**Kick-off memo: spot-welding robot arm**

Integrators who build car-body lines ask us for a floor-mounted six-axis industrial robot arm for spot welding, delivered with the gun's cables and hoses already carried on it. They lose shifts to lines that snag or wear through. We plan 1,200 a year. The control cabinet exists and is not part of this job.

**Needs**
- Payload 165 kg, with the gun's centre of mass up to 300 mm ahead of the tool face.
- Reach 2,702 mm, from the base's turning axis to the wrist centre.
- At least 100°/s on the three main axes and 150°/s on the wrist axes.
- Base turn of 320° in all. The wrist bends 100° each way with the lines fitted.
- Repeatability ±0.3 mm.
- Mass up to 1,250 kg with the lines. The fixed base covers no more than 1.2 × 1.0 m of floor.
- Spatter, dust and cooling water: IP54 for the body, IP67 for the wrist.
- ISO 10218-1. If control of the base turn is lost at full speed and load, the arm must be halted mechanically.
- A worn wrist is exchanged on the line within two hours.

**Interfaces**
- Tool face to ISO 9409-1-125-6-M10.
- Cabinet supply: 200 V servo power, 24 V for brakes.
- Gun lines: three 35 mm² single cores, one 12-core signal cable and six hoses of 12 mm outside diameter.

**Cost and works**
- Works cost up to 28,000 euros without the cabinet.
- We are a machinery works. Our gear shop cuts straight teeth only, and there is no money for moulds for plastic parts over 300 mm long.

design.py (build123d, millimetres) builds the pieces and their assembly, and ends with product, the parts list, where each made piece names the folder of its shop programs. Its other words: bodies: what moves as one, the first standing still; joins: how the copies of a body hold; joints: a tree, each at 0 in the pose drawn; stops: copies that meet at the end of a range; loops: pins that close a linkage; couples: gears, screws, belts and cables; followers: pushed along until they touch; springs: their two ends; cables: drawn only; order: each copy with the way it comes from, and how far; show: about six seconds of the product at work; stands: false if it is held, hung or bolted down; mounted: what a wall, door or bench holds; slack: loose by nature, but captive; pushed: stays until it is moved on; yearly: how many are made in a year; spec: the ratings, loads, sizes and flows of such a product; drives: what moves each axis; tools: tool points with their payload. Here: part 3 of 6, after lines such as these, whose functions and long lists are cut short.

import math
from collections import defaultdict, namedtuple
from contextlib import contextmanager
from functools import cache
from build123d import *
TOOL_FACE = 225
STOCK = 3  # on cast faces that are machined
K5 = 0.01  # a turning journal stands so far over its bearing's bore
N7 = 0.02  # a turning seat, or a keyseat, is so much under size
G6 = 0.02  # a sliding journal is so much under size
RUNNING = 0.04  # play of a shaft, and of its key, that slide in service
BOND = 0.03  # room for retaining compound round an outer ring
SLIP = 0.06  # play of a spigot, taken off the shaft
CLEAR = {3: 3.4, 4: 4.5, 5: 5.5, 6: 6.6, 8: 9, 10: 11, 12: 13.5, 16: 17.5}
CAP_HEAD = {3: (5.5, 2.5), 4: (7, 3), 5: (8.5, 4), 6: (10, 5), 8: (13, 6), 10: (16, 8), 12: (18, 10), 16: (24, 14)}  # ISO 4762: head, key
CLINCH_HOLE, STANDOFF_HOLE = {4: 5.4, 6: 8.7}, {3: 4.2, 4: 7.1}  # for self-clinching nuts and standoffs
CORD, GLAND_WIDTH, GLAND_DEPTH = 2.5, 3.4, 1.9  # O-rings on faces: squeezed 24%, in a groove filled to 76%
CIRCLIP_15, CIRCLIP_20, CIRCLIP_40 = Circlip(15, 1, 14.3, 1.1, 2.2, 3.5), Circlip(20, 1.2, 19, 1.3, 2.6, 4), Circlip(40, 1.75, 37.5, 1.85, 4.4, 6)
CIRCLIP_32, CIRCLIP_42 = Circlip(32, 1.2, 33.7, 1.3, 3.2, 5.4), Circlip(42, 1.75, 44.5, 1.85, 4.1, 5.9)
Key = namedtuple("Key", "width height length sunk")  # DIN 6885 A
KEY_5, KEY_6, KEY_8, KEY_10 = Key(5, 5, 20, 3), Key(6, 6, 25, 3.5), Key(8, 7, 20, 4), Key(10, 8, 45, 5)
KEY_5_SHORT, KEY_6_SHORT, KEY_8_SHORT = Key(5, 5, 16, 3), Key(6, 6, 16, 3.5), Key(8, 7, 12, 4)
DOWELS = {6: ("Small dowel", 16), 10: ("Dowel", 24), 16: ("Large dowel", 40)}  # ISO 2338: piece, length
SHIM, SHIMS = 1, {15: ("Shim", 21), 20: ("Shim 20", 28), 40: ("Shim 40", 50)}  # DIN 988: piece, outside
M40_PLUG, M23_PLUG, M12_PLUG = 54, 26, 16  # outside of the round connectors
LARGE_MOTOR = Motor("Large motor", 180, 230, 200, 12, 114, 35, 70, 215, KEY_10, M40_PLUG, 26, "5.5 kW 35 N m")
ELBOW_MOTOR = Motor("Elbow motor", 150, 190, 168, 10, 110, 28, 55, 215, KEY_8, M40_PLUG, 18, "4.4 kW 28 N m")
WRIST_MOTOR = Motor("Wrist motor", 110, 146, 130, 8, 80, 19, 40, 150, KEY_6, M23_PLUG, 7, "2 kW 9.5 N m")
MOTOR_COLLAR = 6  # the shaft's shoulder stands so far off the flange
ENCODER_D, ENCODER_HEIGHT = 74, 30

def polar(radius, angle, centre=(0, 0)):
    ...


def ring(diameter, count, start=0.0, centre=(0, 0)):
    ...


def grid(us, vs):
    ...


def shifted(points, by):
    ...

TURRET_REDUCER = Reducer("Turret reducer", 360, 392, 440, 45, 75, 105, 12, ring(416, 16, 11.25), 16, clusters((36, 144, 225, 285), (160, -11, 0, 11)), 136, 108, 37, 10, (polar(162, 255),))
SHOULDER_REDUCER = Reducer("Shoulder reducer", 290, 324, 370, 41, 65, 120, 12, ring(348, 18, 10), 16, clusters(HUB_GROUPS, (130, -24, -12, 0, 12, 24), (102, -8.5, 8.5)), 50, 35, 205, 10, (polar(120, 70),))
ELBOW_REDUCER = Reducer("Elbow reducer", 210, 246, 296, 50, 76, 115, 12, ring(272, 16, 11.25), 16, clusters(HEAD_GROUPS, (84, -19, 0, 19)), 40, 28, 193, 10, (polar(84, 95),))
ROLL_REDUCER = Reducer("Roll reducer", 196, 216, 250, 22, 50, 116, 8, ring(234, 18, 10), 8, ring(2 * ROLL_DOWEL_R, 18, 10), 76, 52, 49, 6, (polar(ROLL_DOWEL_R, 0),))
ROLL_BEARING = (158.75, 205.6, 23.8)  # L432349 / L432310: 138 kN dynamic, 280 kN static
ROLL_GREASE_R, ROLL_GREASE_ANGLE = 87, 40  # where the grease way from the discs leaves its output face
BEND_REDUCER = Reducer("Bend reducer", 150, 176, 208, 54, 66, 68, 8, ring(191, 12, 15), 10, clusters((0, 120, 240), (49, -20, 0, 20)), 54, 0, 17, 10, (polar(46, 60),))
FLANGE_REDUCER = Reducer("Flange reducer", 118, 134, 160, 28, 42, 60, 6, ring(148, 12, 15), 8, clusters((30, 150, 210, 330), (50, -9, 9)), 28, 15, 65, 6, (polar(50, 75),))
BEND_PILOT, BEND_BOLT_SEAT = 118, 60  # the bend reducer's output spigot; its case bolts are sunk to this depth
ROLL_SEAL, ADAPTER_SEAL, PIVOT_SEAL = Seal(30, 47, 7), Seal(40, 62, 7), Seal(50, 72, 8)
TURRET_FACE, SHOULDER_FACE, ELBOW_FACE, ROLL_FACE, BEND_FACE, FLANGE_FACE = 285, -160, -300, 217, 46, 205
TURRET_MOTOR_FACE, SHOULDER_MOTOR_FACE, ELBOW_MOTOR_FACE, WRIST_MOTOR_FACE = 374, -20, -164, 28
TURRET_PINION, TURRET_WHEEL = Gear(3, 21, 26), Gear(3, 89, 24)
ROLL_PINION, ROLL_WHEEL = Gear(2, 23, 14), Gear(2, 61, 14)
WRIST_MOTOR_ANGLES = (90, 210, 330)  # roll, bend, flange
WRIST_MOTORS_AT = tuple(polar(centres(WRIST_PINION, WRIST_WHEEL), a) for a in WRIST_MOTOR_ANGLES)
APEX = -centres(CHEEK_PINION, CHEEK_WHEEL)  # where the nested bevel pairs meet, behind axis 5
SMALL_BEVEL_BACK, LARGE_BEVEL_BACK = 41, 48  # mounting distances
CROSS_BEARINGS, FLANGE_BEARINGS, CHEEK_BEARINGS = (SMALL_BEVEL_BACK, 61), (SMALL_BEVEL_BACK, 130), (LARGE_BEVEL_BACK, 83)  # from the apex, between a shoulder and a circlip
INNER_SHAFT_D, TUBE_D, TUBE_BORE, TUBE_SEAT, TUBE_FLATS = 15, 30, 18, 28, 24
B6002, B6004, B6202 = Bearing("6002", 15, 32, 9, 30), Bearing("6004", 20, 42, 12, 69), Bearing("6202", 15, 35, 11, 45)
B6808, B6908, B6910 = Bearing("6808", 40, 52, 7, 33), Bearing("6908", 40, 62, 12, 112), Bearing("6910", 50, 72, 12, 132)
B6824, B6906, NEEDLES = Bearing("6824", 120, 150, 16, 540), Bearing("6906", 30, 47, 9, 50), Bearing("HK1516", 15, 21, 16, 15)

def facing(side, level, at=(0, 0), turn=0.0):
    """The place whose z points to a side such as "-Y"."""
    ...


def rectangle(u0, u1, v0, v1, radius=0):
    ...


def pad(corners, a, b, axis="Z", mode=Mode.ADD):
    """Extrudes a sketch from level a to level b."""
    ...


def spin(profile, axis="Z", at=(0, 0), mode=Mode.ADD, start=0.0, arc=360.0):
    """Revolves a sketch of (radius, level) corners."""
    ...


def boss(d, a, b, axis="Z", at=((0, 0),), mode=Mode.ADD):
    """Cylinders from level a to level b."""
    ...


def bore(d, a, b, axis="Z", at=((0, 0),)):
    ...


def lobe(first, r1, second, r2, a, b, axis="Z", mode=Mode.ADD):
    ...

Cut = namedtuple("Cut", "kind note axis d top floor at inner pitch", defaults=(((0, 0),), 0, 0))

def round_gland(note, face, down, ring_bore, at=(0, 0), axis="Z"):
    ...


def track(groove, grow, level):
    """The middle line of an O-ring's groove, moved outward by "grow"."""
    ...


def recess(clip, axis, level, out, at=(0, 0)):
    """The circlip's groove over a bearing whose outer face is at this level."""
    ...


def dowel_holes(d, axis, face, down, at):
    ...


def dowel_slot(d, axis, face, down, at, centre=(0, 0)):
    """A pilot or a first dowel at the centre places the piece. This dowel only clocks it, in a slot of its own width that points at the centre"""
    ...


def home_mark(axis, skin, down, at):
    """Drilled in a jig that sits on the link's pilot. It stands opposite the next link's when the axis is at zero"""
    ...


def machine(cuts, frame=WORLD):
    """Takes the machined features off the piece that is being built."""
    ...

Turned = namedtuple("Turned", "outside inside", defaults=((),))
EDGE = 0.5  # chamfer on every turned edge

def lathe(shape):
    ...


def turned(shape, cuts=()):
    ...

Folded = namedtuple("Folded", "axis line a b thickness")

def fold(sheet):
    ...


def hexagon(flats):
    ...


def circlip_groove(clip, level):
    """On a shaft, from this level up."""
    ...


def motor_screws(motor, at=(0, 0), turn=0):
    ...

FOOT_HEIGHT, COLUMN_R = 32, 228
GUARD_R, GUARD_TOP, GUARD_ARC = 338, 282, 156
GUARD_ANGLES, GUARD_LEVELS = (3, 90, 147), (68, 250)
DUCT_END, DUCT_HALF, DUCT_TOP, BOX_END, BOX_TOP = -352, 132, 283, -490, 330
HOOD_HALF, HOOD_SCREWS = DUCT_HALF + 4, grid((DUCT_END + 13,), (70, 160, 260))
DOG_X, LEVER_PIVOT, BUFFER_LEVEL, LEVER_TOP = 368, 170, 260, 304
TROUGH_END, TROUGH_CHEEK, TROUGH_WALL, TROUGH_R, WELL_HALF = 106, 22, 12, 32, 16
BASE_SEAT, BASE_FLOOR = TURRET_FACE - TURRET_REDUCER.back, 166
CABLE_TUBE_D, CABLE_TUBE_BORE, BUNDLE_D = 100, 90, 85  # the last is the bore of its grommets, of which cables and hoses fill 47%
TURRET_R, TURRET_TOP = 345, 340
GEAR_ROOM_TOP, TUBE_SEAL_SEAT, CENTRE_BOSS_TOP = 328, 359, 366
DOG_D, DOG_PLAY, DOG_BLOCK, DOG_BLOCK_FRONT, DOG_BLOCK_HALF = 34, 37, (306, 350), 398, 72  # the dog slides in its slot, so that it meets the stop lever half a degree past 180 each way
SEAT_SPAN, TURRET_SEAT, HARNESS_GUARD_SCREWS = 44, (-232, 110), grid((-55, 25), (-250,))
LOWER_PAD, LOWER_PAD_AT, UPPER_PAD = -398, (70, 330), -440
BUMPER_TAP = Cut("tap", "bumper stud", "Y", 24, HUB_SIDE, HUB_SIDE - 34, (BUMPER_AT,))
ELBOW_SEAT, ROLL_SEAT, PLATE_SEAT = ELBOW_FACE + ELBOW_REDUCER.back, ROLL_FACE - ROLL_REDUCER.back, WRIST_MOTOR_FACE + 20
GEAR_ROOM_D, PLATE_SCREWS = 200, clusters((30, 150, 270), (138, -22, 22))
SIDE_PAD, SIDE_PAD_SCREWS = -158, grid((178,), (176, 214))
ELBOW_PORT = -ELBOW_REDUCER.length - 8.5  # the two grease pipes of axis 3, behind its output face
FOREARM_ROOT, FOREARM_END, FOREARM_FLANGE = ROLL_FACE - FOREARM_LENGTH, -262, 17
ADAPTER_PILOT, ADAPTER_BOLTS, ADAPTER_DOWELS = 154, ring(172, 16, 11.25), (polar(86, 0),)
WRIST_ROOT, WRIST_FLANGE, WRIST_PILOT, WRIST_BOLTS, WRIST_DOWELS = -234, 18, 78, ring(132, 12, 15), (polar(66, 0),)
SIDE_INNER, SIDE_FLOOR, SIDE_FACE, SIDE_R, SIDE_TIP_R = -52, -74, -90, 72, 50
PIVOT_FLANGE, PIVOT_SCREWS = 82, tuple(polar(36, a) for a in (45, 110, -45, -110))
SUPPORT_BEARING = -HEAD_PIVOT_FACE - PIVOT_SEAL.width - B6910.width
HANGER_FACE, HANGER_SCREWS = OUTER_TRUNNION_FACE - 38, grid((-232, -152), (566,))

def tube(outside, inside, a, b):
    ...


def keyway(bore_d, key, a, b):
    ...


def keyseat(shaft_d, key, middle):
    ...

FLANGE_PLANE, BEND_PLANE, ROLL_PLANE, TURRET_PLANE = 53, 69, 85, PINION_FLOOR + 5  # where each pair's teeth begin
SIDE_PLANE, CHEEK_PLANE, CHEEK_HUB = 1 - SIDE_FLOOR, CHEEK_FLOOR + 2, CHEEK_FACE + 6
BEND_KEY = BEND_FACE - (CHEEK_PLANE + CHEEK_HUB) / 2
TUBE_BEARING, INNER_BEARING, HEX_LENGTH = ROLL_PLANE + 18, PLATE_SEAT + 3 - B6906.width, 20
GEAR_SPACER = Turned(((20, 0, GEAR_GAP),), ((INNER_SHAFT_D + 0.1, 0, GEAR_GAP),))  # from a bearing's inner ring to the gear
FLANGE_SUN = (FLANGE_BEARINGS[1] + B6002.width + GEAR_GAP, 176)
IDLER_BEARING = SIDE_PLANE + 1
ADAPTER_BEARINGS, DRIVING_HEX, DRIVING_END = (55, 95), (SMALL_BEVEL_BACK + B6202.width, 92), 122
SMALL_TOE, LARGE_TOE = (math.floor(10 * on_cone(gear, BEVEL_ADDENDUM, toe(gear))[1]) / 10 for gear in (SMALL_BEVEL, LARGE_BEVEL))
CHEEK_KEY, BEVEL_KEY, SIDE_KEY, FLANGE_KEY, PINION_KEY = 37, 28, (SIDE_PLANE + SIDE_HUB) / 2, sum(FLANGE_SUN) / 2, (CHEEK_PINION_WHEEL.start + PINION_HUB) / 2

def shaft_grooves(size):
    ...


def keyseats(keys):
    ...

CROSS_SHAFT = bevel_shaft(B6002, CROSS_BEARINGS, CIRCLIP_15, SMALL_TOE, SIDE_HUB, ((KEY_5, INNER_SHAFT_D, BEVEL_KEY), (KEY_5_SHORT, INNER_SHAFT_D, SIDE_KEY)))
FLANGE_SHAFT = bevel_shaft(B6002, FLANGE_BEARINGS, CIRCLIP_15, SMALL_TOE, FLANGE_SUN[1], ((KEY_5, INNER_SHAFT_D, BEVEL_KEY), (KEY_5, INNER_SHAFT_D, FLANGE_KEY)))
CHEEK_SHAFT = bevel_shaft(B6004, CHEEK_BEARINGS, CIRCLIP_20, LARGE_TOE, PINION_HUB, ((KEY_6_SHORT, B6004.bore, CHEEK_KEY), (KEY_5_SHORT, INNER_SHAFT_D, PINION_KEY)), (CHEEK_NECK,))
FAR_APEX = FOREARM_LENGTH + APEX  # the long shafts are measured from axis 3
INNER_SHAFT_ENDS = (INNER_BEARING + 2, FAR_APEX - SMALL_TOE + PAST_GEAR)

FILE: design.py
INNER_KEYS = tuple((KEY_5, INNER_SHAFT_D, z) for z in (FLANGE_PLANE + 4, FAR_APEX - BEVEL_KEY))
INNER_CIRCLIPS = (FAR_APEX - SMALL_BEVEL_BACK - B6202.width - CIRCLIP_15.slot, FAR_APEX - SMALL_TOE)  # behind its front bearing, and ahead of its bevel gear
# It is h6 shafting. Its ends are ground, as (radius, z): the tail to run in its gear, and each with a lead-in.
INNER_R, INNER_LEAD = INNER_SHAFT_D / 2, 1.5
INNER_TAIL = ((INNER_R - EDGE, INNER_SHAFT_ENDS[0]), (INNER_R - RUNNING / 2, INNER_SHAFT_ENDS[0] + INNER_LEAD), (INNER_R - RUNNING / 2, ROLL_PLANE))
INNER_NOSE = ((INNER_R, INNER_SHAFT_ENDS[1] - EDGE), (INNER_R - EDGE, INNER_SHAFT_ENDS[1]))
# Two like tubes make the hollow shaft. Each has its hexagon at z = 0; the rear one runs in the roll reducer's seal.
# They are pressed cold into the steady sleeve with 12 kN, and hold 160 N m; they stop on its web, 2 mm short of the needle bearing.
# The sleeve's needle bearing ties the inner shaft to them at mid-span: together they whirl at 4,000 rpm, and they run at 2,870 at most.
TUBE_ENDS = (BEND_PLANE + 3, FAR_APEX - DRIVING_HEX[1] + HEX_LENGTH)
TUBE_MIDDLE, TUBE_SPIGOT, TUBE_PRESS, SLEEVE_WEB = sum(TUBE_ENDS) / 2, 35, 0.03, NEEDLES.width / 2 + 2
SLEEVE_HALF, TUBE_SHOULDER = SLEEVE_WEB + TUBE_SPIGOT - 1, TUBE_MIDDLE - SLEEVE_WEB - TUBE_SPIGOT - TUBE_ENDS[0]
TUBE_SHAFT = Turned(((TUBE_SEAT - G6, 0, 52), (TUBE_D, 52, TUBE_SHOULDER), (TUBE_SEAT + TUBE_PRESS, TUBE_SHOULDER, TUBE_SHOULDER + TUBE_SPIGOT)))
SEAL_TRACK = (TUBE_D - 0.1, 52, ROLL_FACE + 12 - TUBE_ENDS[0])
TUBE_HEXAGON = tuple((*corner, 1) for corner in hexagon(TUBE_FLATS - SLIP))
STEADY_SLEEVE = Turned(((38, -SLEEVE_HALF, SLEEVE_HALF),),
                       ((TUBE_SEAT, -SLEEVE_HALF, -SLEEVE_WEB), (NEEDLES.outside - N7, -SLEEVE_WEB, SLEEVE_WEB), (TUBE_SEAT, SLEEVE_WEB, SLEEVE_HALF)))
IDLER_CIRCLIP = IDLER_BEARING + B6002.width
IDLER_PIN = Turned(((12 + 0.035, 59, -SIDE_FLOOR), (19, -SIDE_FLOOR, IDLER_BEARING), (B6002.bore - G6, IDLER_BEARING, 88)))  # its foot is s6
PIVOT = Turned(((B6910.bore - G6, SUPPORT_BEARING, -SIDE_FLOOR - 6), (PIVOT_FLANGE, -SIDE_FLOOR - 6, -SIDE_FLOOR)), ((28, SUPPORT_BEARING, SMALL_BEVEL_BACK), (B6002.outside, SMALL_BEVEL_BACK, -SIDE_FLOOR)))
PIVOT_CUTS = (Cut("drill", "screw holes", "Z", CLEAR[4], -SIDE_FLOOR, -SIDE_FLOOR - 7, PIVOT_SCREWS), recess(CIRCLIP_32, "Z", CROSS_BEARINGS[1] + B6002.width, 1))
CABLE_TUBE_ENDS = (150, CENTRE_BOSS_TOP + 2)
CABLE_TUBE = Turned(((CABLE_TUBE_D + 0.09, CABLE_TUBE_ENDS[0], BASE_FLOOR), (CABLE_TUBE_D + 6, BASE_FLOOR, 176), (CABLE_TUBE_D, 176, CABLE_TUBE_ENDS[1])), ((CABLE_TUBE_BORE, *CABLE_TUBE_ENDS),))
DOG_HEAD, DOG_NECK, DOG_TOP, DOG_WASHER = 40, DOG_BLOCK[0] - 0.5, DOG_BLOCK[1] + 0.1, 4  # it hangs by its washer
STOP_DOG = Turned(((DOG_HEAD, 290, DOG_NECK), (DOG_D - 0.3, DOG_NECK, DOG_TOP)))  # hardened; the stop's 120 kN bend its neck with 670 of the 900 MPa that it bears
STOP_DOG_CUTS = (Cut("tap", "washer screw", "Z", 12, DOG_TOP, DOG_TOP - 24),)


def keyed_shaft(size):
    with BuildPart() as shaft:
        lathe(size.blank)
        for clip, level in shaft_grooves(size):
            circlip_groove(clip, level)
        machine(keyseats(size.keys))
    return shaft.part


@cache
def make_cross_shaft():
    return keyed_shaft(CROSS_SHAFT)


@cache
def make_flange_shaft():
    return keyed_shaft(FLANGE_SHAFT)


@cache
def make_cheek_pinion_shaft():
    return keyed_shaft(CHEEK_SHAFT)


@cache
def make_inner_shaft():
    with BuildPart() as shaft:
        spin([(0, INNER_SHAFT_ENDS[0]), *INNER_TAIL, (INNER_R, INNER_TAIL[-1][1]), *INNER_NOSE, (0, INNER_SHAFT_ENDS[1])])
        for z in INNER_CIRCLIPS:
            circlip_groove(CIRCLIP_15, z)
        machine(keyseats(INNER_KEYS))
    return shaft.part


@cache
def make_gear_spacer():
    return turned(GEAR_SPACER)


@cache
def make_steady_sleeve():
    return turned(STEADY_SLEEVE)


@cache
def make_tube_shaft():
    with BuildPart() as shaft:
        lathe(TUBE_SHAFT)
        spin(rectangle(SEAL_TRACK[0] / 2, TUBE_D, *SEAL_TRACK[1:]), mode=Mode.SUBTRACT)
        bore(TUBE_D, 0, HEX_LENGTH)
        pad(TUBE_HEXAGON, 0, HEX_LENGTH)
        bore(TUBE_BORE, 0, TUBE_SHOULDER + TUBE_SPIGOT)
    return shaft.part


@cache
def make_stop_dog():
    return turned(STOP_DOG, STOP_DOG_CUTS)


@cache
def make_idler_pin():
    with BuildPart() as pin:
        lathe(IDLER_PIN)
        circlip_groove(CIRCLIP_15, IDLER_CIRCLIP)
    return pin.part


@cache
def make_wrist_pivot():
    return turned(PIVOT, PIVOT_CUTS)


@cache
def make_cable_tube():
    return turned(CABLE_TUBE)


# ================================================================ adapters, motor plates and tool flange
ADAPTER_BACK, ADAPTER_FLANGE, ADAPTER_SEAL_BACK = FOREARM_END - 6, FOREARM_END + 12, APEX - DRIVING_END + 2
ADAPTER_NOSE, ADAPTER_WEB = APEX - ADAPTER_BEARINGS[0], APEX - ADAPTER_BEARINGS[1]
WRIST_ADAPTER = Turned(((ADAPTER_PILOT - 0.1, ADAPTER_BACK, FOREARM_END), (188, FOREARM_END, ADAPTER_FLANGE), (152, ADAPTER_FLANGE, WRIST_ROOT), (WRIST_PILOT - SLIP, WRIST_ROOT, -210), (75, -210, ADAPTER_NOSE)),
                       ((B6908.outside + 4, ADAPTER_BACK, ADAPTER_SEAL_BACK - 1), (B6908.outside, ADAPTER_SEAL_BACK - 1, ADAPTER_WEB), (56, ADAPTER_WEB, ADAPTER_NOSE - B6908.width), (B6908.outside, ADAPTER_NOSE - B6908.width, ADAPTER_NOSE)))
ADAPTER_GLAND = round_gland("O-ring", WRIST_ROOT, -1, 115)
WRIST_ADAPTER_CUTS = (
    ADAPTER_GLAND,
    Cut("drill", "forearm bolts", "Z", CLEAR[8], ADAPTER_FLANGE, FOREARM_END - 1, ADAPTER_BOLTS),
    Cut("ream", "forearm dowel", "Z", 6, ADAPTER_FLANGE, FOREARM_END - 1, ADAPTER_DOWELS),
    Cut("drill", "wrist bolts", "Z", CLEAR[8], WRIST_ROOT, ADAPTER_BACK - 1, WRIST_BOLTS),
    dowel_holes(6, "Z", WRIST_ROOT, -1, WRIST_DOWELS),
)
ELBOW_PLATE_BACK, ELBOW_PLATE_RIM, ELBOW_PLATE_SCREWS, ELBOW_PLATE_D, ELBOW_WAYS = ELBOW_FACE - ELBOW_MOTOR_FACE, -ELBOW_REDUCER.length - 17, ring(229, 8, 22.5), 245, 190
ELBOW_MOTOR_PLATE = Turned(((200, ELBOW_PLATE_BACK, ELBOW_PLATE_RIM), (ELBOW_PLATE_D, ELBOW_PLATE_RIM, -ELBOW_REDUCER.length), (ELBOW_REDUCER.out + 1 - SLIP, -ELBOW_REDUCER.length, 2 - ELBOW_REDUCER.length)),
                           ((ELBOW_MOTOR.spigot, ELBOW_PLATE_BACK, ELBOW_PLATE_BACK + 5), (55, ELBOW_PLATE_BACK + 5, ELBOW_PLATE_BACK + 15), (46, ELBOW_PLATE_BACK + 15, 2 - ELBOW_REDUCER.length)))
ELBOW_PLATE_GLAND = round_gland("O-ring", -ELBOW_REDUCER.length, -1, 212)
ELBOW_MOTOR_PLATE_CUTS = (
    ELBOW_PLATE_GLAND,
    Cut("drill", "reducer screws", "Z", CLEAR[8], ELBOW_PLATE_RIM, 1 - ELBOW_REDUCER.length, ELBOW_PLATE_SCREWS),
    Cut("tap", "motor screws", "Z", 10, ELBOW_PLATE_BACK, ELBOW_PLATE_BACK + 16, motor_screws(ELBOW_MOTOR)),
    Cut("drill", "grease ways", "Z", 8, 2 - ELBOW_REDUCER.length, ELBOW_PORT - 4, ring(ELBOW_WAYS, 2)),
)
ELBOW_PLATE_PORTS = tuple(cut for s in (1, -1) for cut in (Cut("tap", "grease ports", "X", 10, s * ELBOW_PLATE_D / 2, s * (ELBOW_PLATE_D / 2 - 9), ((0, ELBOW_PORT),), pitch=1),
                                                          Cut("drill", "grease ways", "X", 6, s * ELBOW_PLATE_D / 2, s * ELBOW_WAYS / 2, ((0, ELBOW_PORT),))))
WRIST_MOTOR_SCREWS = tuple(p for at, a in zip(WRIST_MOTORS_AT, WRIST_MOTOR_ANGLES) for p in motor_screws(WRIST_MOTOR, at, a))
GEAR_ROOM_GLAND, WRIST_MOTOR_GLANDS = round_gland("gear room's O-ring", PLATE_SEAT, -1, 256), tuple(round_gland("motor's O-ring", WRIST_MOTOR_FACE, 1, 86, at) for at in WRIST_MOTORS_AT)
PLATE_PLUGS = (polar(88, 30), polar(88, 270))
WRIST_MOTOR_PLATE = Turned(((294, WRIST_MOTOR_FACE, PLATE_SEAT), (GEAR_ROOM_D - SLIP, PLATE_SEAT, PLATE_SEAT + 3)))
WRIST_MOTOR_PLATE_CUTS = (
    Cut("seat", "motor pilots", "Z", WRIST_MOTOR.spigot, WRIST_MOTOR_FACE, PLATE_SEAT + 4, WRIST_MOTORS_AT),
    Cut("tap", "outer motor screws", "Z", 8, WRIST_MOTOR_FACE, PLATE_SEAT + 3, tuple(p for p in WRIST_MOTOR_SCREWS if math.hypot(*p) > GEAR_ROOM_D / 2)),
    Cut("tap", "blind motor screws", "Z", 8, WRIST_MOTOR_FACE, WRIST_MOTOR_FACE + 16, tuple(p for p in WRIST_MOTOR_SCREWS if math.hypot(*p) < GEAR_ROOM_D / 2)),
    GEAR_ROOM_GLAND,
    *WRIST_MOTOR_GLANDS,
    Cut("drill", "plate screws", "Z", CLEAR[8], WRIST_MOTOR_FACE, PLATE_SEAT + 1, PLATE_SCREWS),
    Cut("tap", "grease ports", "Z", 10, WRIST_MOTOR_FACE, PLATE_SEAT + 6, PLATE_PLUGS, pitch=1),
    Cut("seat", "gear's bearing", "Z", B6906.outside + BOND, PLATE_SEAT + 3, INNER_BEARING),
    Cut("pocket", "shaft end", "Z", 41, INNER_BEARING, INNER_BEARING - 3),
)
TOOL_FLANGE_D, TOOL_BOLT_SEAT, TOOL_STEP = 176, TOOL_FACE - 9, TOOL_FACE - 8  # the tool's pilots, rim 160 and bore 80, end at the step
TOOL_FLANGE = Turned(((TOOL_FLANGE_D, FLANGE_FACE - 3, TOOL_STEP), (160, TOOL_STEP, TOOL_FACE)), ((FLANGE_REDUCER.out, FLANGE_FACE - 3, FLANGE_FACE), (20, FLANGE_FACE, TOOL_STEP), (80, TOOL_STEP, TOOL_FACE)))
TOOL_FLANGE_CUTS = (  # ISO 9409-1-125-6-M10
    Cut("tap", "tool screws", "Z", 10, TOOL_FACE, TOOL_FACE - 12, ring(125, 6)),
    Cut("ream", "dowels", "Z", 10, TOOL_FACE, TOOL_FACE - 8, ring(125, 2, 90)),
    Cut("drill", "reducer bolts", "Z", CLEAR[8], TOOL_FACE, FLANGE_FACE - 1, FLANGE_REDUCER.screws),
    Cut("spot", "bolt heads", "Z", 14, TOOL_FACE, TOOL_BOLT_SEAT, FLANGE_REDUCER.screws),
    dowel_slot(FLANGE_REDUCER.dowel, "Z", FLANGE_FACE, 1, *FLANGE_REDUCER.dowels),
)
TOOL_FLANGE_MARK = home_mark("Z", FLANGE_FACE - 3, 1, (0, -84))


@cache
def make_wrist_adapter():
    return turned(WRIST_ADAPTER, WRIST_ADAPTER_CUTS)


@cache
def make_elbow_motor_plate():
    return turned(ELBOW_MOTOR_PLATE, ELBOW_MOTOR_PLATE_CUTS + ELBOW_PLATE_PORTS)


@cache
def make_wrist_motor_plate():
    return turned(WRIST_MOTOR_PLATE, WRIST_MOTOR_PLATE_CUTS)


@cache
def make_tool_flange():
    return turned(TOOL_FLANGE, (*TOOL_FLANGE_CUTS, TOOL_FLANGE_MARK))


# ================================================================ cycloidal reducers, bought: output face on z = 0; teeth, lobes and pins aren't drawn
ECCENTRIC = 1.2
Stack = namedtuple("Stack", "front back end planets_front planets_back")  # the z of the discs' room, of the carrier's rear end and of the planets
SUN_END = -60
BEND_CENTRE = Cut("tap", "tapped centre", "Z", 8, BEND_FACE - CHEEK_HUB, BEND_FACE - CHEEK_HUB + 19)  # DIN 332
TURRET_JOURNAL = (GEAR_ROOM_TOP - TURRET_FACE, GEAR_ROOM_TOP - TURRET_FACE + B6824.width + 1)
TURRET_KEY, ROLL_KEY = TURRET_PLANE - TURRET_FACE + TURRET_WHEEL.width / 2, ROLL_PLANE + ROLL_WHEEL.width / 2
QUILL_END, QUILL_RELIEF, QUILL_SEAT = (x - ROLL_FACE for x in (ROLL_PLANE, TUBE_BEARING - 2, TUBE_BEARING + B6808.width))


def quill(unit, motor, face):
    """An input gear that is keyed on the motor's shaft, and drawn against its shoulder by a screw."""
    start, end = face + MOTOR_COLLAR, face + motor.reach + 1
    return Turned(((unit.sun, start, SUN_END),), ((motor.shaft, start, end), (CLEAR[motor.screw], end, SUN_END))), motor.key


INPUT_GEARS = {
    TURRET_REDUCER: (Turned(((136, -100, TURRET_PLANE - TURRET_FACE), (130, TURRET_PLANE - TURRET_FACE, TURRET_JOURNAL[0]), (B6824.bore + K5, *TURRET_JOURNAL)),
                            ((TURRET_REDUCER.bore, -100, TURRET_JOURNAL[1]),)), (keyseat(130, KEY_8, TURRET_KEY),)),
    SHOULDER_REDUCER: quill(SHOULDER_REDUCER, LARGE_MOTOR, SHOULDER_FACE - SHOULDER_MOTOR_FACE),
    ELBOW_REDUCER: quill(ELBOW_REDUCER, ELBOW_MOTOR, ELBOW_PLATE_BACK),
    ROLL_REDUCER: (Turned(((72, QUILL_END, QUILL_END + ROLL_WHEEL.width), (76, QUILL_END + ROLL_WHEEL.width, -14)),
                          ((B6808.outside + 2, QUILL_END, QUILL_RELIEF), (B6808.outside + BOND, QUILL_RELIEF, QUILL_SEAT), (49, QUILL_SEAT, -14))), (keyseat(72, KEY_8_SHORT, ROLL_KEY - ROLL_FACE),)),
    BEND_REDUCER: (Turned(((25, BEND_FACE - CHEEK_HUB, BEND_FACE - CHEEK_PLANE), (54, BEND_FACE - CHEEK_PLANE, -24))), (keyseat(25, KEY_8, BEND_KEY), BEND_CENTRE)),
    FLANGE_REDUCER: (Turned(((FLANGE_REDUCER.sun, *FLANGE_SUN),), ((FLANGE_REDUCER.bore, *FLANGE_SUN),)), KEY_5),
}
GEAR_DRIVEN = (TURRET_REDUCER, ROLL_REDUCER, BEND_REDUCER)


def crank_circle(unit):
    return (0.96 * unit.out + unit.sun) / 2


def planet_d(unit):
    return crank_circle(unit) - unit.sun - 0.6


def stack(unit):
    shares = (0.38, 0.62, 0.86, 0.88, 0.97) if unit is ROLL_REDUCER else (0.32, 0.62, 0.84, 0.86, 0.96)
    return Stack(*(-share * unit.length for share in shares))

def main_bearing(unit):
    """Bore, outside and width of the two main bearings, and the z of each. All but the roll reducer's are angular-contact ball bearings."""
    size = ROLL_BEARING if unit is ROLL_REDUCER else (unit.out - 5, unit.out + 0.3 * (unit.body - unit.out), round(0.14 * unit.length))
    return *size, (stack(unit).front, stack(unit).back - size[2])


def input_bearing(unit):
    """Outside, and z from and to, of the bearing that carries a gear-driven input."""
    return unit.sun + 12, -0.8 * unit.length, -0.68 * unit.length


def carrier_posts(unit, play, a, b, mode):
    for angle in (0, 120, 240):
        radius = max(0.2 * planet_d(unit), 7.5) + play
        lobe(polar(crank_circle(unit) / 2, angle - 20), radius, polar(crank_circle(unit) / 2, angle + 20), radius, a, b, mode=mode)


def o_ring_at(unit):
    """In the pilot bore: the bend reducer goes in nose first."""
    return 8 - unit.front if unit is BEND_REDUCER else -unit.back - 6


@cache
def make_reducer_case(unit):
    nose, body, flange = 10 if unit is TURRET_REDUCER else 6, (unit.body - SLIP) / 2, unit.flange / 2
    _, seat, width, levels = main_bearing(unit)
    with BuildPart() as case:
        lathe(Turned(((2 * body, -unit.length, -unit.back), (2 * flange, -unit.back, -unit.front), (2 * body, -unit.front, -nose)), ((unit.out + 1, -unit.length, -nose),)))
        for z in levels:
            bore(seat, z, z + width)
        spin(rectangle(body - 1.6, body + 1, o_ring_at(unit) - 1.4, o_ring_at(unit) + 1.4), mode=Mode.SUBTRACT)
        bore(CLEAR[unit.bolt], -unit.back, -unit.front, at=unit.bolts)
        if unit is ELBOW_REDUCER:
            bore(8, -unit.length, 16 - unit.length, at=ELBOW_PLATE_SCREWS)
        if unit is BEND_REDUCER:
            bore(14, -unit.back, -BEND_BOLT_SEAT, at=unit.bolts)
    return case.part


def carrier_depth(unit):
    return 2 * unit.screw if unit is ROLL_REDUCER else round(0.26 * unit.length)


@cache
def make_reducer_carrier(unit):
    journal, _, width, (front, rear) = main_bearing(unit)
    end = stack(unit).end
    with BuildPart() as carrier:
        output = ((unit.out - SLIP, front + width, -5), (BEND_PILOT - SLIP, -5, 0)) if unit is BEND_REDUCER else ((unit.out - SLIP, front + width, 0),)
        lathe(Turned(((journal, front, front + width), *output)))
        lathe(Turned(((unit.out - 2, end, rear), (journal, rear, rear + width))))
        carrier_posts(unit, 0, rear, front + 1, Mode.ADD)
        bore(unit.sun + 2, end, {TURRET_REDUCER: 0, ROLL_REDUCER: -12}.get(unit, front))
        if unit is ROLL_REDUCER:  # the seal in its centre bore keeps the grease out of the forearm
            bore(ROLL_SEAL.outside, -ROLL_SEAL.width, 0)
            bore(ROLL_SEAL.outside - 6, end, 0)
            loft([Face(Wire.make_circle(3, Plane(facing("+Z", z, polar(r, ROLL_GREASE_ANGLE))))) for r, z in ((46, front), (ROLL_GREASE_R, 0))], mode=Mode.SUBTRACT)
            bore(104, front, front + 3)  # gathers the grease that has passed the discs
        bore(unit.dowel, -DOWELS[unit.dowel][1] / 2, 0, at=unit.dowels)
        bore(0.3 * planet_d(unit), end, front + 3, at=ring(crank_circle(unit), 3, 60))
        if unit in GEAR_DRIVEN:
            bore(*input_bearing(unit))
        if unit is BEND_REDUCER:
            bore(CLEAR[unit.screw], end, 0, at=unit.screws)
        else:
            bore(unit.screw, -carrier_depth(unit), 0, at=unit.screws)
    return carrier.part


def disc_thickness(unit):
    return (stack(unit).front - stack(unit).back) / 2


@cache
def make_reducer_disc(unit):
    half = disc_thickness(unit) / 2 - 0.4
    with BuildPart() as disc:
        boss(unit.out - 2 * ECCENTRIC, -half, half, at=((0, ECCENTRIC),))
        bore(unit.sun + 3, -half, half)
        carrier_posts(unit, ECCENTRIC, -half, half, Mode.SUBTRACT)
        bore(0.44 * planet_d(unit), -half, half, at=ring(crank_circle(unit), 3, 60))
    return disc.part


@cache
def make_reducer_crank(unit):
    d, z = planet_d(unit), stack(unit)
    with BuildPart() as crank:
        boss(0.3 * d, z.planets_front, z.front + 3)
        boss(0.44 * d, z.back, z.front)
        boss(d, z.planets_back, z.planets_front)
    return crank.part


@cache
def make_reducer_bearing(unit):
    inside, outside, width, _ = main_bearing(unit)
    return tube(outside, inside, 0, width)


@cache
def make_reducer_support(unit):
    outside, a, b = input_bearing(unit)
    return tube(outside, unit.sun, a, b)


@cache
def make_reducer_input(unit):
    shape, drive = INPUT_GEARS[unit]
    with BuildPart() as gear:
        lathe(shape)
        if isinstance(drive, Key):
            keyway(unit.bore, drive, *shape.inside[0][1:])
        else:
            machine(drive)
    return gear.part


@cache
def make_o_ring(body):
    with BuildPart() as seal:
        Torus((body - SLIP) / 2 - 0.78, 1)
    return seal.part


# ================================================================ servo motors, bought: flange face on z = 0, shaft toward +z
def motor_bearing(motor):
    """Bore, outside and width of the two ball bearings, and the z of each."""
    journal = 5 * math.ceil((motor.shaft + 4) / 5)
    width = round(0.45 * journal)
    return journal, 2 * journal, width, (-6 - width, 6 - motor.length)


def motor_flange(motor):
    return motor.side // 10


def motor_socket(motor):
    """Where the power plug sits. The elbow motor's is on its rear face, and stands out of the tunnel."""
    return Pos(66, 0, -motor.length) if motor is ELBOW_MOTOR else Pos(motor.side / 2 - 2, 0, 34 - motor.length)


def encoder_socket(motor):
    return Rot(0, 0, 90) * Pos(ENCODER_D / 2 + 2, 0, -motor.length - ENCODER_HEIGHT / 2)


def motor_key(motor):
    return (motor.reach + MOTOR_COLLAR) / 2


@cache
def make_motor_frame(motor):
    half, length = motor.side / 2, motor.length
    journal, seat, width, levels = motor_bearing(motor)
    octagon = lambda flats: [(*polar(flats / math.cos(math.pi / 8), 22.5 + 45 * k), 6) for k in range(8)]
    with BuildPart() as frame:
        pad(rectangle(-half, half, -half, half), -motor_flange(motor), 0)
        boss(motor.corner, -motor_flange(motor), 0, mode=Mode.INTERSECT)
        pad(octagon(half - 2), -length, -motor_flange(motor))
        for z in (-0.18 * length, -0.68 * length):  # joints of the end shields
            spin(rectangle(half - 3, motor.side, z - 1, z + 1), mode=Mode.SUBTRACT)
        lathe(Turned(((motor.spigot - SLIP, -1, 3),)))
        bore(0.84 * motor.side, levels[1] + width, levels[0])
        bore(seat, levels[1], levels[0] + width)
        bore(journal + 1, -6, 3)
        bore(10, -length, levels[1])
        bore(CLEAR[motor.screw], -motor_flange(motor), 0, at=motor_screws(motor))
    return frame.part


def winding(motor):
    return -0.66 * motor.length, motor_bearing(motor)[3][0] - 3


@cache
def make_motor_stator(motor):
    (a, b), gap = winding(motor), 0.25 * motor.side + 0.8
    with BuildPart() as stator:
        spin(rectangle(gap, 0.42 * motor.side, a + 12, b - 12))
        spin(rectangle(gap + 2, 0.39 * motor.side, a, b, 5))
    return stator.part


def brake_disc(motor):
    return -0.74 * motor.length


@cache
def make_motor_rotor(motor):
    (a, b), (journal, _, _, levels) = winding(motor), motor_bearing(motor)
    with BuildPart() as rotor:
        lathe(Turned(((8, -motor.length - 10, levels[1] + 1), (journal, levels[1] + 1, MOTOR_COLLAR), (motor.shaft, MOTOR_COLLAR, motor.reach))))  # the stub turns the encoder
        boss(0.5 * motor.side, a + 12, b - 12)
        boss(0.62 * motor.side, brake_disc(motor) - 2, brake_disc(motor) + 2)
        bore(motor.screw, motor.reach - 2 * motor.screw, motor.reach)  # tapped centre, DIN 332
        machine((keyseat(motor.shaft, motor.key, motor_key(motor)),))
    return rotor.part


@cache
def make_motor_brake(motor):
    journal, _, width, levels = motor_bearing(motor)
    with BuildPart() as brake:
        spin(rectangle(journal / 2 + 3, 0.38 * motor.side, levels[1] + width, brake_disc(motor) + 7))
        bore(0.64 * motor.side, brake_disc(motor) - 2.2, brake_disc(motor) + 2.2)
    return brake.part


@cache
def make_motor_bearing(motor):
    inside, outside, width, _ = motor_bearing(motor)
    return tube(outside, inside, 0, width)


PLUG_TAIL, STRAIGHT_PLUG = 1.25, 110  # an angled plug's tail, in diameters; mm


@cache
def make_angled_plug(d):
    with BuildPart() as plug:
        spin([(0, 0), (d / 2, 0), (d / 2, d, d / 8), (0, d)], "X")
        boss(0.7 * d, -PLUG_TAIL * d, 0, at=((d / 2, 0),))
    return plug.part


@cache
def make_straight_plug(d):
    return turned(Turned(((0.7 * d, -STRAIGHT_PLUG, -80), (d, -80, -50), (0.85 * d, -50, 0))))


@cache
def make_motor_encoder():
    with BuildPart() as encoder:
        spin([(0, 0), (ENCODER_D / 2, 0), (ENCODER_D / 2, -ENCODER_HEIGHT, 4), (0, -ENCODER_HEIGHT)])
        boss(M12_PLUG + 2, 0, ENCODER_D / 2 + 2, "Y", ((0, -ENCODER_HEIGHT / 2),))
        bore(10, -12, 0)
    return encoder.part


# ================================================================ standard parts
def shank(d, length):
    return [(0, -length), (d / 2 - 0.6, -length), (d / 2, 0.6 - length), (d / 2, 0)]


@cache
def make_cap_screw(d, length):
    head, key = CAP_HEAD[d]
    with BuildPart() as screw:
        spin(shank(d, length) + [(head / 2, 0), (head / 2, 0.9 * d), (0.44 * head, d), (0, d)])
        pad(hexagon(key), 0.45 * d, d, mode=Mode.SUBTRACT)
    return screw.part


@cache
def make_button_screw(d, length):
    with BuildPart() as screw:
        spin(shank(d, length) + [(0.875 * d, 0), (0.875 * d, 0.1 * d), (0.7 * d, 0.35 * d), (0.42 * d, 0.55 * d), (0, 0.55 * d)])
        pad(hexagon(d / 2 + 1), 0.15 * d, d, mode=Mode.SUBTRACT)
    return screw.part


@cache
def make_tapping_screw():
    with BuildPart() as screw:
        spin(shank(3.5, 13) + [(3.4, 0), (3.4, 1.6), (2.4, 2.5), (0, 2.5)])
        pad(rectangle(-1.8, 1.8, -0.4, 0.4), 1, 3, mode=Mode.SUBTRACT)
        pad(rectangle(-0.4, 0.4, -1.8, 1.8), 1, 3, mode=Mode.SUBTRACT)
    return screw.part


@cache
def make_nut(d, flats, height):
    with BuildPart() as nut:
        pad(hexagon(flats), 0, height)
        bore(d, 0, height)
    return nut.part


@cache
def make_insert_nut(d, flats, hexagon_height, height):
    with BuildPart() as nut:
        pad(hexagon(flats), 0, hexagon_height)
        boss(0.87 * flats, 0, height)
        bore(d, 0, height)
    return nut.part


@cache
def make_clinch_nut(d, outside, height):
    with BuildPart() as nut:
        boss(outside, 0, height)
        boss(CLINCH_HOLE[d], -0.9, 0)
        bore(d, -1, height)
    return nut.part


@cache
def make_set_screw(d, length):
    with BuildPart() as screw:
        lathe(Turned(((d, -length, 0),)))
        pad(hexagon(d / 2), -d / 2, 0, mode=Mode.SUBTRACT)
    return screw.part


@cache
def make_dowel(d):
    return turned(Turned(((d, 0, DOWELS[d][1]),)))


@cache
def make_shim(d):
    return tube(SHIMS[d][1], d + 0.1, 0, SHIM)


@cache
def make_dog_washer():
    return tube(44, 13.5, 0, DOG_WASHER)


@cache
def make_needle_bearing():
    return tube(NEEDLES.outside, NEEDLES.bore + 0.04, 0, NEEDLES.width)


GREASE_PIPE = 30


@cache
def make_grease_pipe():
    with BuildPart() as pipe:
        pad(hexagon(14), 0, GREASE_PIPE)
        boss(10, -8, 0)
        bore(5, -8, GREASE_PIPE)
        bore(10, GREASE_PIPE - 9, GREASE_PIPE)
    return pipe.part


@cache
def make_sealing_ring():
    return tube(14, 10.2, 0, 1)


@cache
def make_circlip(clip):
    floor, way = clip.groove / 2, 1 if clip.groove < clip.d else -1
    with BuildPart() as piece:
        spin(rectangle(floor, floor + way * clip.band, 0, clip.thickness), start=20, arc=320)
        for start in (14, -40):  # lugs for the pliers
            spin(rectangle(floor, floor + way * clip.lug, 0, clip.thickness), start=start, arc=26)
            bore(0.44 * clip.lug, 0, clip.thickness, at=(polar(floor + way * 0.55 * clip.lug, start + 13),))
    return piece.part


@cache
def make_face_seal(ring_bore):
    with BuildPart() as seal:
        Torus((ring_bore + CORD) / 2, CORD / 2)
    return seal.part


@cache
def make_cover_seal(groove):
    path = track(groove, 0, GLAND_DEPTH / 2)
    with BuildPart() as seal:
        with BuildSketch(Plane(path @ 0, x_dir=(0, 0, 1), z_dir=path % 0)):
            Circle(CORD / 2)
        sweep(path=path)
    return seal.part


@cache
def make_tube_grommet():
    inside, seat = BUNDLE_D / 2, CABLE_TUBE_BORE / 2
    with BuildPart() as grommet:
        spin([(inside, -14), (seat - 0.5, -14), (seat + 0.4, -11), (seat + 0.4, 0), (seat + 4, 0), (seat + 4, 4, 2), (inside, 4, 4)])
    return grommet.part


@cache
def make_grease_plug():
    with BuildPart() as plug:
        lathe(Turned(((10, -8, 0), (14, 0, 3))))
        pad(hexagon(5), -2, 3, mode=Mode.SUBTRACT)
    return plug.part


@cache
def make_key(key):
    with BuildPart() as piece:
        half = (key.length - key.width) / 2
        lobe((0, -half), key.width / 2, (0, half), key.width / 2, 0, key.height, "X")
    return piece.part


def bearing_ring(bearing, seat, play):
    section, width = (bearing.outside - bearing.bore) / 2, bearing.width
    land, crest = (bearing.bore / 2 + share * section + play for share in (0.32, 0.7))
    a, b = width / 4 - play, 3 * width / 4 + play
    with BuildPart() as piece:
        spin([(seat / 2, 0), (land, 0), (land, a), (crest, a), (crest, b), (land, b), (land, width), (seat / 2, width)])
    return piece.part


@cache
def make_inner_ring(bearing):
    return bearing_ring(bearing, bearing.bore, 0)


@cache
def make_outer_ring(bearing):
    return bearing_ring(bearing, bearing.outside, 0.05)


@cache
def make_shaft_seal(shaft, outside, width):
    r, rim = shaft / 2, outside / 2 + 0.15
    with BuildPart() as seal:
        spin([(r + 1, 0), (rim, 0), (rim, width), (rim - 2, width), (rim - 2, 2), (r + 3, 2), (r + 3, width - 1), (r + 0.6, width - 1), (r - 0.4, width - 2), (r + 1, width - 4)])  # the lip presses on the shaft
    return seal.part


@cache
def make_stop_bumper():
    with BuildPart() as bumper:
        spin(shank(BUMPER_TAP.d, 30) + [(25, 0), (25, 44, 5), (0, 44)])
        pad(hexagon(17), 32, 44, mode=Mode.SUBTRACT)
    return bumper.part


# ================================================================ guards and connector box
GUARD_BOTTOM, GUARD_SHEET, GUARD_GAP = FOOT_HEIGHT + 4, 2, 0.2
RIM_D, RIM_WALL, RIM_ARC = 20, 2, GUARD_ARC - 1
SHEET_HOLE = 7  # for M6


@cache
def make_drum_guard():
    with BuildPart() as guard:
        spin(rectangle(GUARD_R, GUARD_R + GUARD_SHEET, GUARD_BOTTOM, GUARD_TOP), start=GUARD_GAP, arc=GUARD_ARC - GUARD_GAP)
        hole = Solid.make_cylinder(SHEET_HOLE / 2, 10, Plane(facing("+X", GUARD_R - 4)))
        add([hole.moved(Pos(0, 0, z) * Rot(0, 0, a)) for a, z in grid(GUARD_ANGLES, GUARD_LEVELS)], mode=Mode.SUBTRACT)
    return guard.part


@cache
def make_guard_rim():
    with BuildPart() as rim:
        with BuildSketch(Plane.XZ):
            with Locations((GUARD_R - RIM_D / 2, 0)):
                Circle(RIM_D / 2)
                Circle(RIM_D / 2 - RIM_WALL, mode=Mode.SUBTRACT)
        revolve(axis=Axis.Z, revolution_arc=RIM_ARC)
    return rim.part


HOOD_SIDE, HOOD_BOTTOM, PANEL_FACE, PANEL_INSIDE = HOOD_HALF + 3, FOOT_HEIGHT + STOCK, BOX_END + 2, BOX_END + 5
HOOD_SEAL = 6  # a square foam strip on each side of the duct, which the hood squeezes by a third
HOOD = Folded("X", ((HOOD_SIDE, BOX_TOP), (-HOOD_SIDE, BOX_TOP), (-HOOD_SIDE, HOOD_BOTTOM)), BOX_END, DUCT_END + 26, 3)
HOOD_NOTCH = (-410, DUCT_TOP + 4)  # the turret's rim and stop block pass here, with over 6 mm to spare
HOOD_STEP = Folded("Y", ((HOOD_NOTCH[0] - 3, BOX_TOP - 6), (HOOD_NOTCH[0] - 3, HOOD_NOTCH[1] - 3), (HOOD.b, HOOD_NOTCH[1] - 3)), -HOOD_HALF, HOOD_HALF, 3)
PANEL = Folded("Z", ((PANEL_FACE + 36, HOOD_HALF), (PANEL_FACE, HOOD_HALF), (PANEL_FACE, -HOOD_HALF), (PANEL_FACE + 36, -HOOD_HALF)), HOOD_BOTTOM, BOX_TOP - 6, 3)
SUPPLY_WALL, SUPPLY_TOP = -252, 144  # the anchors and the levelling screw stand outside it
SUPPLY_GUARD = Folded("X", ((-HOOD_SIDE, 96), (-HOOD_SIDE, SUPPLY_TOP), (SUPPLY_WALL, SUPPLY_TOP), (SUPPLY_WALL, 4)), -595, -248, 3)
SUPPLY_CLIPS = grid((-540, -460), (-215,))  # under its top, for the hoses from the floor
RATING_PLATE = rectangle(-484, -384, 226, 254, 2)
PANEL_SCREWS, SUPPLY_SCREWS = grid((PANEL_FACE + 24,), (60, 180, 295)), grid((-425, -378), (114,))
SOCKET_SIZE, SOCKET_FLANGE, SOCKET_SCREWS = (34, 110), (43, 140), grid((-16, 16), (-65, 65))  # bulkhead housing 24 B: four M4 on 130 x 32
SOCKET_PITCH, SOCKET_LEVEL = 68, 118  # 25 mm between the housings; their levers are at the ends, free above and below
Socket = namedtuple("Socket", "name at contacts sold_with")  # contacts: diameter and places
SOCKETS = BASE_SOCKET, ARM_SOCKET, ENCODER_SOCKET, WELD_SOCKET = (
    Socket("Base socket", (0.5 * SOCKET_PITCH, SOCKET_LEVEL), ((6, grid((-7, 7), (-42, -24, -6))), (2.5, grid((-7, 7), (14, 26, 38)))), "6 contacts of 100 A and 6 of 16 A"),
    Socket("Arm socket", (-0.5 * SOCKET_PITCH, SOCKET_LEVEL), ((6, ((-7, -44), (7, -34), (-7, -24))), (4, grid((-9, 0, 9), (-8, 3, 14))), (2.5, grid((-10, -3, 4, 11), (28, 38)))), "3 contacts of 100 A, 9 of 40 A and 8 of 16 A"),
    Socket("Encoder socket", (-1.5 * SOCKET_PITCH, SOCKET_LEVEL), ((1.6, grid((-9, -3, 3, 9), range(-40, 42, 9))),), "40 contacts of 10 A"),
    Socket("Weld socket", (1.5 * SOCKET_PITCH, SOCKET_LEVEL), ((9.5, grid((0,), (-32, -14, 4))), (1.6, grid((-9, -3, 3, 9), (24, 32, 40)))), "3 contacts of 200 A and 12 of 10 A"),
)
COUPLINGS_AT = tuple((43 * (k - 2.5), 236) for k in range(6))  # four water lines and two of air
EARTH_STUD = (104, 296)
BATTERY_BOARD, BATTERY_BOARD_AT, BATTERY_BOARD_SCREWS = (80, 56), (36, 290), grid((-34, 34), (-22, 22))
BATTERY_AT, BATTERY_SCREWS = (-66, 290), ((-38, 0), (38, 0))
STANDOFF, BOARD = 8, 1.6


@cache
def make_connector_hood():
    with BuildPart() as hood:
        fold(HOOD)
        pad(rectangle(HOOD_NOTCH[0], 0, HOOD_NOTCH[1], 400), -200, 200, "Y", Mode.SUBTRACT)
        bore(SHEET_HOLE, -200, 0, "Y", HOOD_SCREWS + PANEL_SCREWS + SUPPLY_SCREWS)
    return hood.part


@cache
def make_hood_side():
    with BuildPart() as side:  # welded in, as the hood is too deep for the brake
        pad([(HOOD.a, HOOD_BOTTOM), (HOOD.b, HOOD_BOTTOM), (HOOD.b, HOOD_NOTCH[1]), HOOD_NOTCH, (HOOD_NOTCH[0], BOX_TOP - 3), (HOOD.a, BOX_TOP - 3)], HOOD_HALF, HOOD_SIDE, "Y")
        bore(SHEET_HOLE, 0, 200, "Y", HOOD_SCREWS + PANEL_SCREWS)
    return side.part


@cache
def make_hood_step():
    with BuildPart() as step_plate:
        fold(HOOD_STEP)
        pad(rectangle(-DOG_X - 26, 0, -TROUGH_END, TROUGH_END, 4), DUCT_TOP, BOX_TOP, mode=Mode.SUBTRACT)  # over the stop's trough
    return step_plate.part


@cache
def make_rating_plate():
    with BuildPart() as plate:
        pad(RATING_PLATE, 0, 1)
    return plate.part


@cache
def make_connector_panel():
    w, h = SOCKET_SIZE[0] / 2 + 0.5, SOCKET_SIZE[1] / 2 + 0.5
    with BuildPart() as panel:
        fold(PANEL)
        for _, (y, z), *_ in SOCKETS:
            pad(rectangle(y - w, y + w, z - h, z + h, 2), PANEL_FACE, PANEL_INSIDE, "X", Mode.SUBTRACT)
            bore(CLINCH_HOLE[4], PANEL_FACE, PANEL_INSIDE, "X", shifted(SOCKET_SCREWS, (y, z)))
        for d, places in ((20.5, COUPLINGS_AT), (STANDOFF_HOLE[3], shifted(BATTERY_BOARD_SCREWS, BATTERY_BOARD_AT)), (STANDOFF_HOLE[4], shifted(BATTERY_SCREWS, BATTERY_AT)), (6, (EARTH_STUD,))):
            bore(d, PANEL_FACE, PANEL_INSIDE, "X", places)
        bore(CLINCH_HOLE[6], -HOOD_HALF, HOOD_HALF, "Y", PANEL_SCREWS)
    return panel.part


@cache
def make_supply_guard():
    with BuildPart() as guard:
        fold(SUPPLY_GUARD)
        pad([(-356, -100), (-356, -160), (-312, -160), (-254, -236), (-100, -236), (-100, -100)], 0, 200, mode=Mode.SUBTRACT)  # round the drum
        pad(rectangle(-412, 0, 0, FOOT_HEIGHT + 3), SUPPLY_WALL - 8, SUPPLY_WALL + 8, "Y", Mode.SUBTRACT)  # over the foot
        bore(SHEET_HOLE, 100, 200, at=SUPPLY_CLIPS)
        bore(CLINCH_HOLE[6], -HOOD_SIDE, -HOOD_SIDE - 5, "Y", SUPPLY_SCREWS)
    return guard.part


@cache
def make_socket(size):
    w, h, side, end = (length / 2 for length in SOCKET_SIZE + SOCKET_FLANGE)
    with BuildPart() as socket:
        pad(rectangle(-side, side, -end, end, 2), 0, 5)
        pad(rectangle(-side, side, -h - 4, h + 4, 4), 5, 28)
        pad(rectangle(-w, w, -h, h, 3), -16, 0)
        for s in (1, -1):  # the two locking levers, open
            arm = [(side, s * (end + 3)), (side, s * 34), (side + 3, s * 34), (side + 3, s * (end + 9), 4)]
            pad(arm + [(-u, *rest) for u, *rest in arm[::-1]], 14, 24)
        pad([(-w + 3, -h + 3), (w - 3, -h + 3), (w - 3, h - 9), (w - 9, h - 3), (-w + 3, h - 3)], 12, 28, mode=Mode.SUBTRACT)  # one corner keys the plug
        for d, places in size.contacts:
            boss(d, 12, 24, at=places)
        bore(CLEAR[4], 0, 5, at=SOCKET_SCREWS)
    return socket.part


RC_HALF = 20.955  # pipe thread Rc 1/2, ISO 7


@cache
def make_bulkhead_coupling():
    with BuildPart() as coupling:
        pad(hexagon(27), 0, 18)
        boss(20, -16, 0)
        bore(12, -16, 6)
        bore(RC_HALF, 6, 18)
    return coupling.part


@cache
def make_battery_board():
    w, h = BATTERY_BOARD[0] / 2, BATTERY_BOARD[1] / 2
    with BuildPart() as board:
        pad(rectangle(-w, w, -h, h), 0, BOARD)
        bore(3.2, 0, BOARD, at=BATTERY_BOARD_SCREWS)
    return board.part


@cache
def make_battery_pack():
    with BuildPart() as pack:
        pad(rectangle(-29, 29, -24, 24, 4), 0, 18)
        pad(rectangle(-45, 45, -8, 8, 4), 0, 3)
        bore(CLEAR[4], 0, 3, at=BATTERY_SCREWS)
    return pack.part


@cache
def make_standoff(d):
    return tube(STANDOFF_HOLE[d], d, 0, STANDOFF)


@cache
def make_earth_stud():
    return tube(6, 0, 0, 16)


@cache
def make_hood_seal():
    half = (HOOD_HALF - DUCT_HALF) / 2 + 0.3
    with BuildPart() as seal:
        pad(rectangle(DUCT_END, DUCT_END + HOOD_SEAL, -half, half), HOOD_BOTTOM, DUCT_TOP)
    return seal.part


TERMINAL_SHEET, TERMINAL_BARREL, TERMINAL_LENGTH, TOOTHED_WASHER = 1.2, 8.4, 20, 0.7


@cache
def make_toothed_washer():
    return tube(11, 6.4, 0, TOOTHED_WASHER)


@cache
def make_ring_terminal():
    with BuildPart() as terminal:
        boss(11, 0, TERMINAL_SHEET)
        pad(rectangle(0, 11, -2, 2), 0, TERMINAL_SHEET)
        bore(6.4, 0, TERMINAL_SHEET)
        spin(rectangle(TERMINAL_BARREL / 2 - 1.2, TERMINAL_BARREL / 2 - 0.1, 10, TERMINAL_LENGTH), "X", (0, TERMINAL_BARREL / 2))
    return terminal.part


# ================================================================ dress pack
CONDUIT_D, HARNESS_D, SECOND_D, SHELL = 62, 50, 38, 3
SEAT_R, SEAT_EAR, EAR, SPACER = 42, 12, 6, 30
CLIP_BOSS = 9
CLIP_FOOT = HARNESS_D / 2 + CLIP_BOSS
BRACKET_SHEET = 6  # one diameter of thread for the seats' screws
SEAT_HOLES = ((0, -SEAT_SPAN), (0, SEAT_SPAN))
# Half shells lie along x on their parting plane, z = 0: outer and inner line as (radius, x), and the y of the two screws.
HalfShell = namedtuple("HalfShell", "outside inside screws")
GRIP, NOTCH = CONDUIT_D / 2 - 0.03, CONDUIT_D / 2 + 2
CORRUGATION_D, CORRUGATION, RIB = 56.6, 6.5, 3  # the conduit's root and pitch, and the width of a rib that locks in it
# Both end walls of seat, ball and swivel are such ribs, a whole number of pitches apart, and reach 2.7 mm down to the root.
RIB_R, SEAT_RIB, BALL_RIB, SWIVEL_RIBS = CORRUGATION_D / 2 - 0.03, 3 * CORRUGATION, 5.5 * CORRUGATION, 15 * CORRUGATION


def both_ways(*corners):
    """An outline of (radius, x) from its half at +x."""
    return [(r, -x, *fillet_r) for r, x, *fillet_r in corners[::-1]] + list(corners)


SEAT_SHELL = HalfShell(both_ways((SEAT_R - 2, SEAT_RIB + 0.5, 6), (0, SEAT_RIB + 4.5)), both_ways((SEAT_R - 5, SEAT_RIB - 2.1, 3), (0, SEAT_RIB + 1.6)), SEAT_SPAN)
BALL_SHELL = HalfShell(both_ways((52, 17, 36), (36, BALL_RIB + 1.3, 2), (0, BALL_RIB + 2.3)), both_ways((49, 16, 33), (34.5, BALL_RIB - 1.6), (0, BALL_RIB - 0.6)), 55.5)


def zone(radius, a, b, centre=0):
    """The corners (radius, x) of a sphere's outline from x = a to x = b, counted from its centre."""
    first, last = math.asin(a / radius), math.asin(b / radius)
    at = lambda r, angle: (r * math.cos(angle), centre + r * math.sin(angle))
    return [at(radius, first), (*at(radius / math.cos((last - first) / 2), (first + last) / 2), radius), at(radius, last)]


# The swivel is clamped on the conduit's end by its neck. Its ball turns freely in the sleeve, and tilts 14 degrees each way.
SWIVEL_R, SWIVEL_NECK, SWIVEL_TILT = 54, 50, 14
SOCKET_R, SWIVEL_END = SWIVEL_R + 0.3, SWIVEL_NECK + 35.4 - SWIVEL_RIBS
SWIVEL_SHELL = HalfShell([(0, SWIVEL_END - 1), (37, SWIVEL_END, 2), *zone(SWIVEL_R, -39, 38, SWIVEL_NECK), (0, SWIVEL_NECK + 39)],
                         [(0, SWIVEL_END + RIB - 1), (34, SWIVEL_END + RIB), *zone(SWIVEL_R - SHELL, -37.5, 35, SWIVEL_NECK), (0, SWIVEL_NECK + 36)], 40.5)
SLEEVE_SHELL = HalfShell([(0, -34), (56, -27, 1), (56, -24, 1), *zone(SOCKET_R + SHELL, -23.8, 8), (59, 8.4, 1), (59, 10.6, 1), *zone(SOCKET_R + SHELL, 11, 23.8), (56, 24, 1), (56, 27, 1),
                          (50, 28), (50, 92, 4), (0, 98)],
                         [(0, -35), (48.2, -35), *zone(SOCKET_R, -25, 27.2), (47, 89.3, 1), (0, 95)], 60.8)


@cache
def shell_room(name):
    """What the mould's core fills."""
    shell = {"seat": SEAT_SHELL, "ball": BALL_SHELL, "swivel": SWIVEL_SHELL, "sleeve": SLEEVE_SHELL}[name]
    with BuildPart() as room:
        spin(shell.inside, "X", arc=180)
        spin(rectangle(0, GRIP if shell is SLEEVE_SHELL else RIB_R, shell.outside[0][1] - 2, shell.outside[-1][1] + 2), "X", arc=180)
    return room.part


def half_shell(name, shell, *ears):
    """ears: the hole's diameter and the height, on the -y and on the +y side."""
    outer = max(ears)[0] / 2 + 2.6
    with BuildPart() as half:
        spin(shell.outside, "X", arc=180)
        for side, (_, height) in zip((-1, 1), ears):
            spin([(0, 0), (outer + 0.012 * height, 0), (outer, height), (0, height)], at=(0, side * shell.screws))
        add(shell_room(name), mode=Mode.SUBTRACT)
        for side, (d, height) in zip((-1, 1), ears):
            spin([(0, 0), (d / 2, 0), (d / 2 + 0.01 * height, height), (0, height)], at=(0, side * shell.screws), mode=Mode.SUBTRACT)
    return half.part


PILOT_EAR, CLEAR_EAR = (2.7, EAR + 3), (3.9, EAR)  # for the tapping screws


@cache
def make_seat_foot():
    return half_shell("seat", SEAT_SHELL, (6.4, SEAT_R), (6.4, SEAT_R))


@cache
def make_seat_cap():
    with BuildPart() as cap:
        add(half_shell("seat", SEAT_SHELL, (6.4, SEAT_EAR), (6.4, SEAT_EAR)))
        for at in SEAT_HOLES:  # room for the screw heads
            spin([(0, SEAT_EAR), (5.3, SEAT_EAR), (5.8, SEAT_R), (0, SEAT_R)], at=at, mode=Mode.SUBTRACT)
    return cap.part


@cache
def make_ball_half():
    return half_shell("ball", BALL_SHELL, PILOT_EAR, CLEAR_EAR)


@cache
def make_swivel_half():
    return half_shell("swivel", SWIVEL_SHELL, PILOT_EAR, CLEAR_EAR)


@cache
def make_sleeve_top():
    with BuildPart() as top:
        add(half_shell("sleeve", SLEEVE_SHELL, CLEAR_EAR, CLEAR_EAR))
        bore(CLEAR[6], 40, 60, at=((RING_MIDDLE - SLEEVE_X, 0),))  # for the set screw that takes the conduit's pull
    return top.part


@cache
def make_sleeve_bottom():
    return half_shell("sleeve", SLEEVE_SHELL, PILOT_EAR, PILOT_EAR)


def seat_holes(centre, angle):
    """Where a fixing seat is screwed to a plate, for a conduit that runs at this angle."""
    return tuple(polar(SEAT_SPAN, angle + s, centre) for s in (90, -90))


HARNESS_GUARD = Folded("X", ((-285, 424), (-285, TURRET_TOP), (-232, TURRET_TOP)), -85, 35, 3)
HANGER_SEAT, HANGER_SLOPE = (30, 495), 12
HANGER_CUTS = (Cut("tap", "seat screws", "Y", 6, HANGER_FACE - BRACKET_SHEET, HANGER_FACE + 3, seat_holes(HANGER_SEAT, HANGER_SLOPE)),)
ARM_SEAT_FACE, LOWER_SEAT, UPPER_SEAT = -514, (-22, 330), (-45, 925)
PLATE_HALF, CLIP_OFFSET = (75, 30), (60, 0)
PLATE_UNDER, CLIPS = ARM_SEAT_FACE + BRACKET_SHEET, shifted((LOWER_SEAT, UPPER_SEAT), CLIP_OFFSET)
LOWER_BRACKET, UPPER_BRACKET = (Folded("Z", ((front, level), (x - PLATE_HALF[0], level), (x - PLATE_HALF[0], PLATE_UNDER)), z - below, z + above, BRACKET_SHEET)
                                for front, level, (x, z), below, above in ((120, LOWER_PAD, LOWER_SEAT, 38, 38), (84, UPPER_PAD, UPPER_SEAT, 275, 30)))
SEAT_PLATE_CUTS = (Cut("tap", "seat screws", "Z", 6, BRACKET_SHEET, -2, seat_holes((0, 0), 90)),)
ELBOW_SEAT_FACE, ELBOW_SEAT_AT, ELBOW_SEAT_SLOPE, ELBOW_CLIP_AT = -245, (-266, 184), 36, (-178, 190)
EQUIPMENT_BRACKET = Folded("Z", ((-312, ELBOW_SEAT_FACE), (142, ELBOW_SEAT_FACE), (142, SIDE_PAD - BRACKET_SHEET), (200, SIDE_PAD - BRACKET_SHEET)), 134, 256, BRACKET_SHEET)
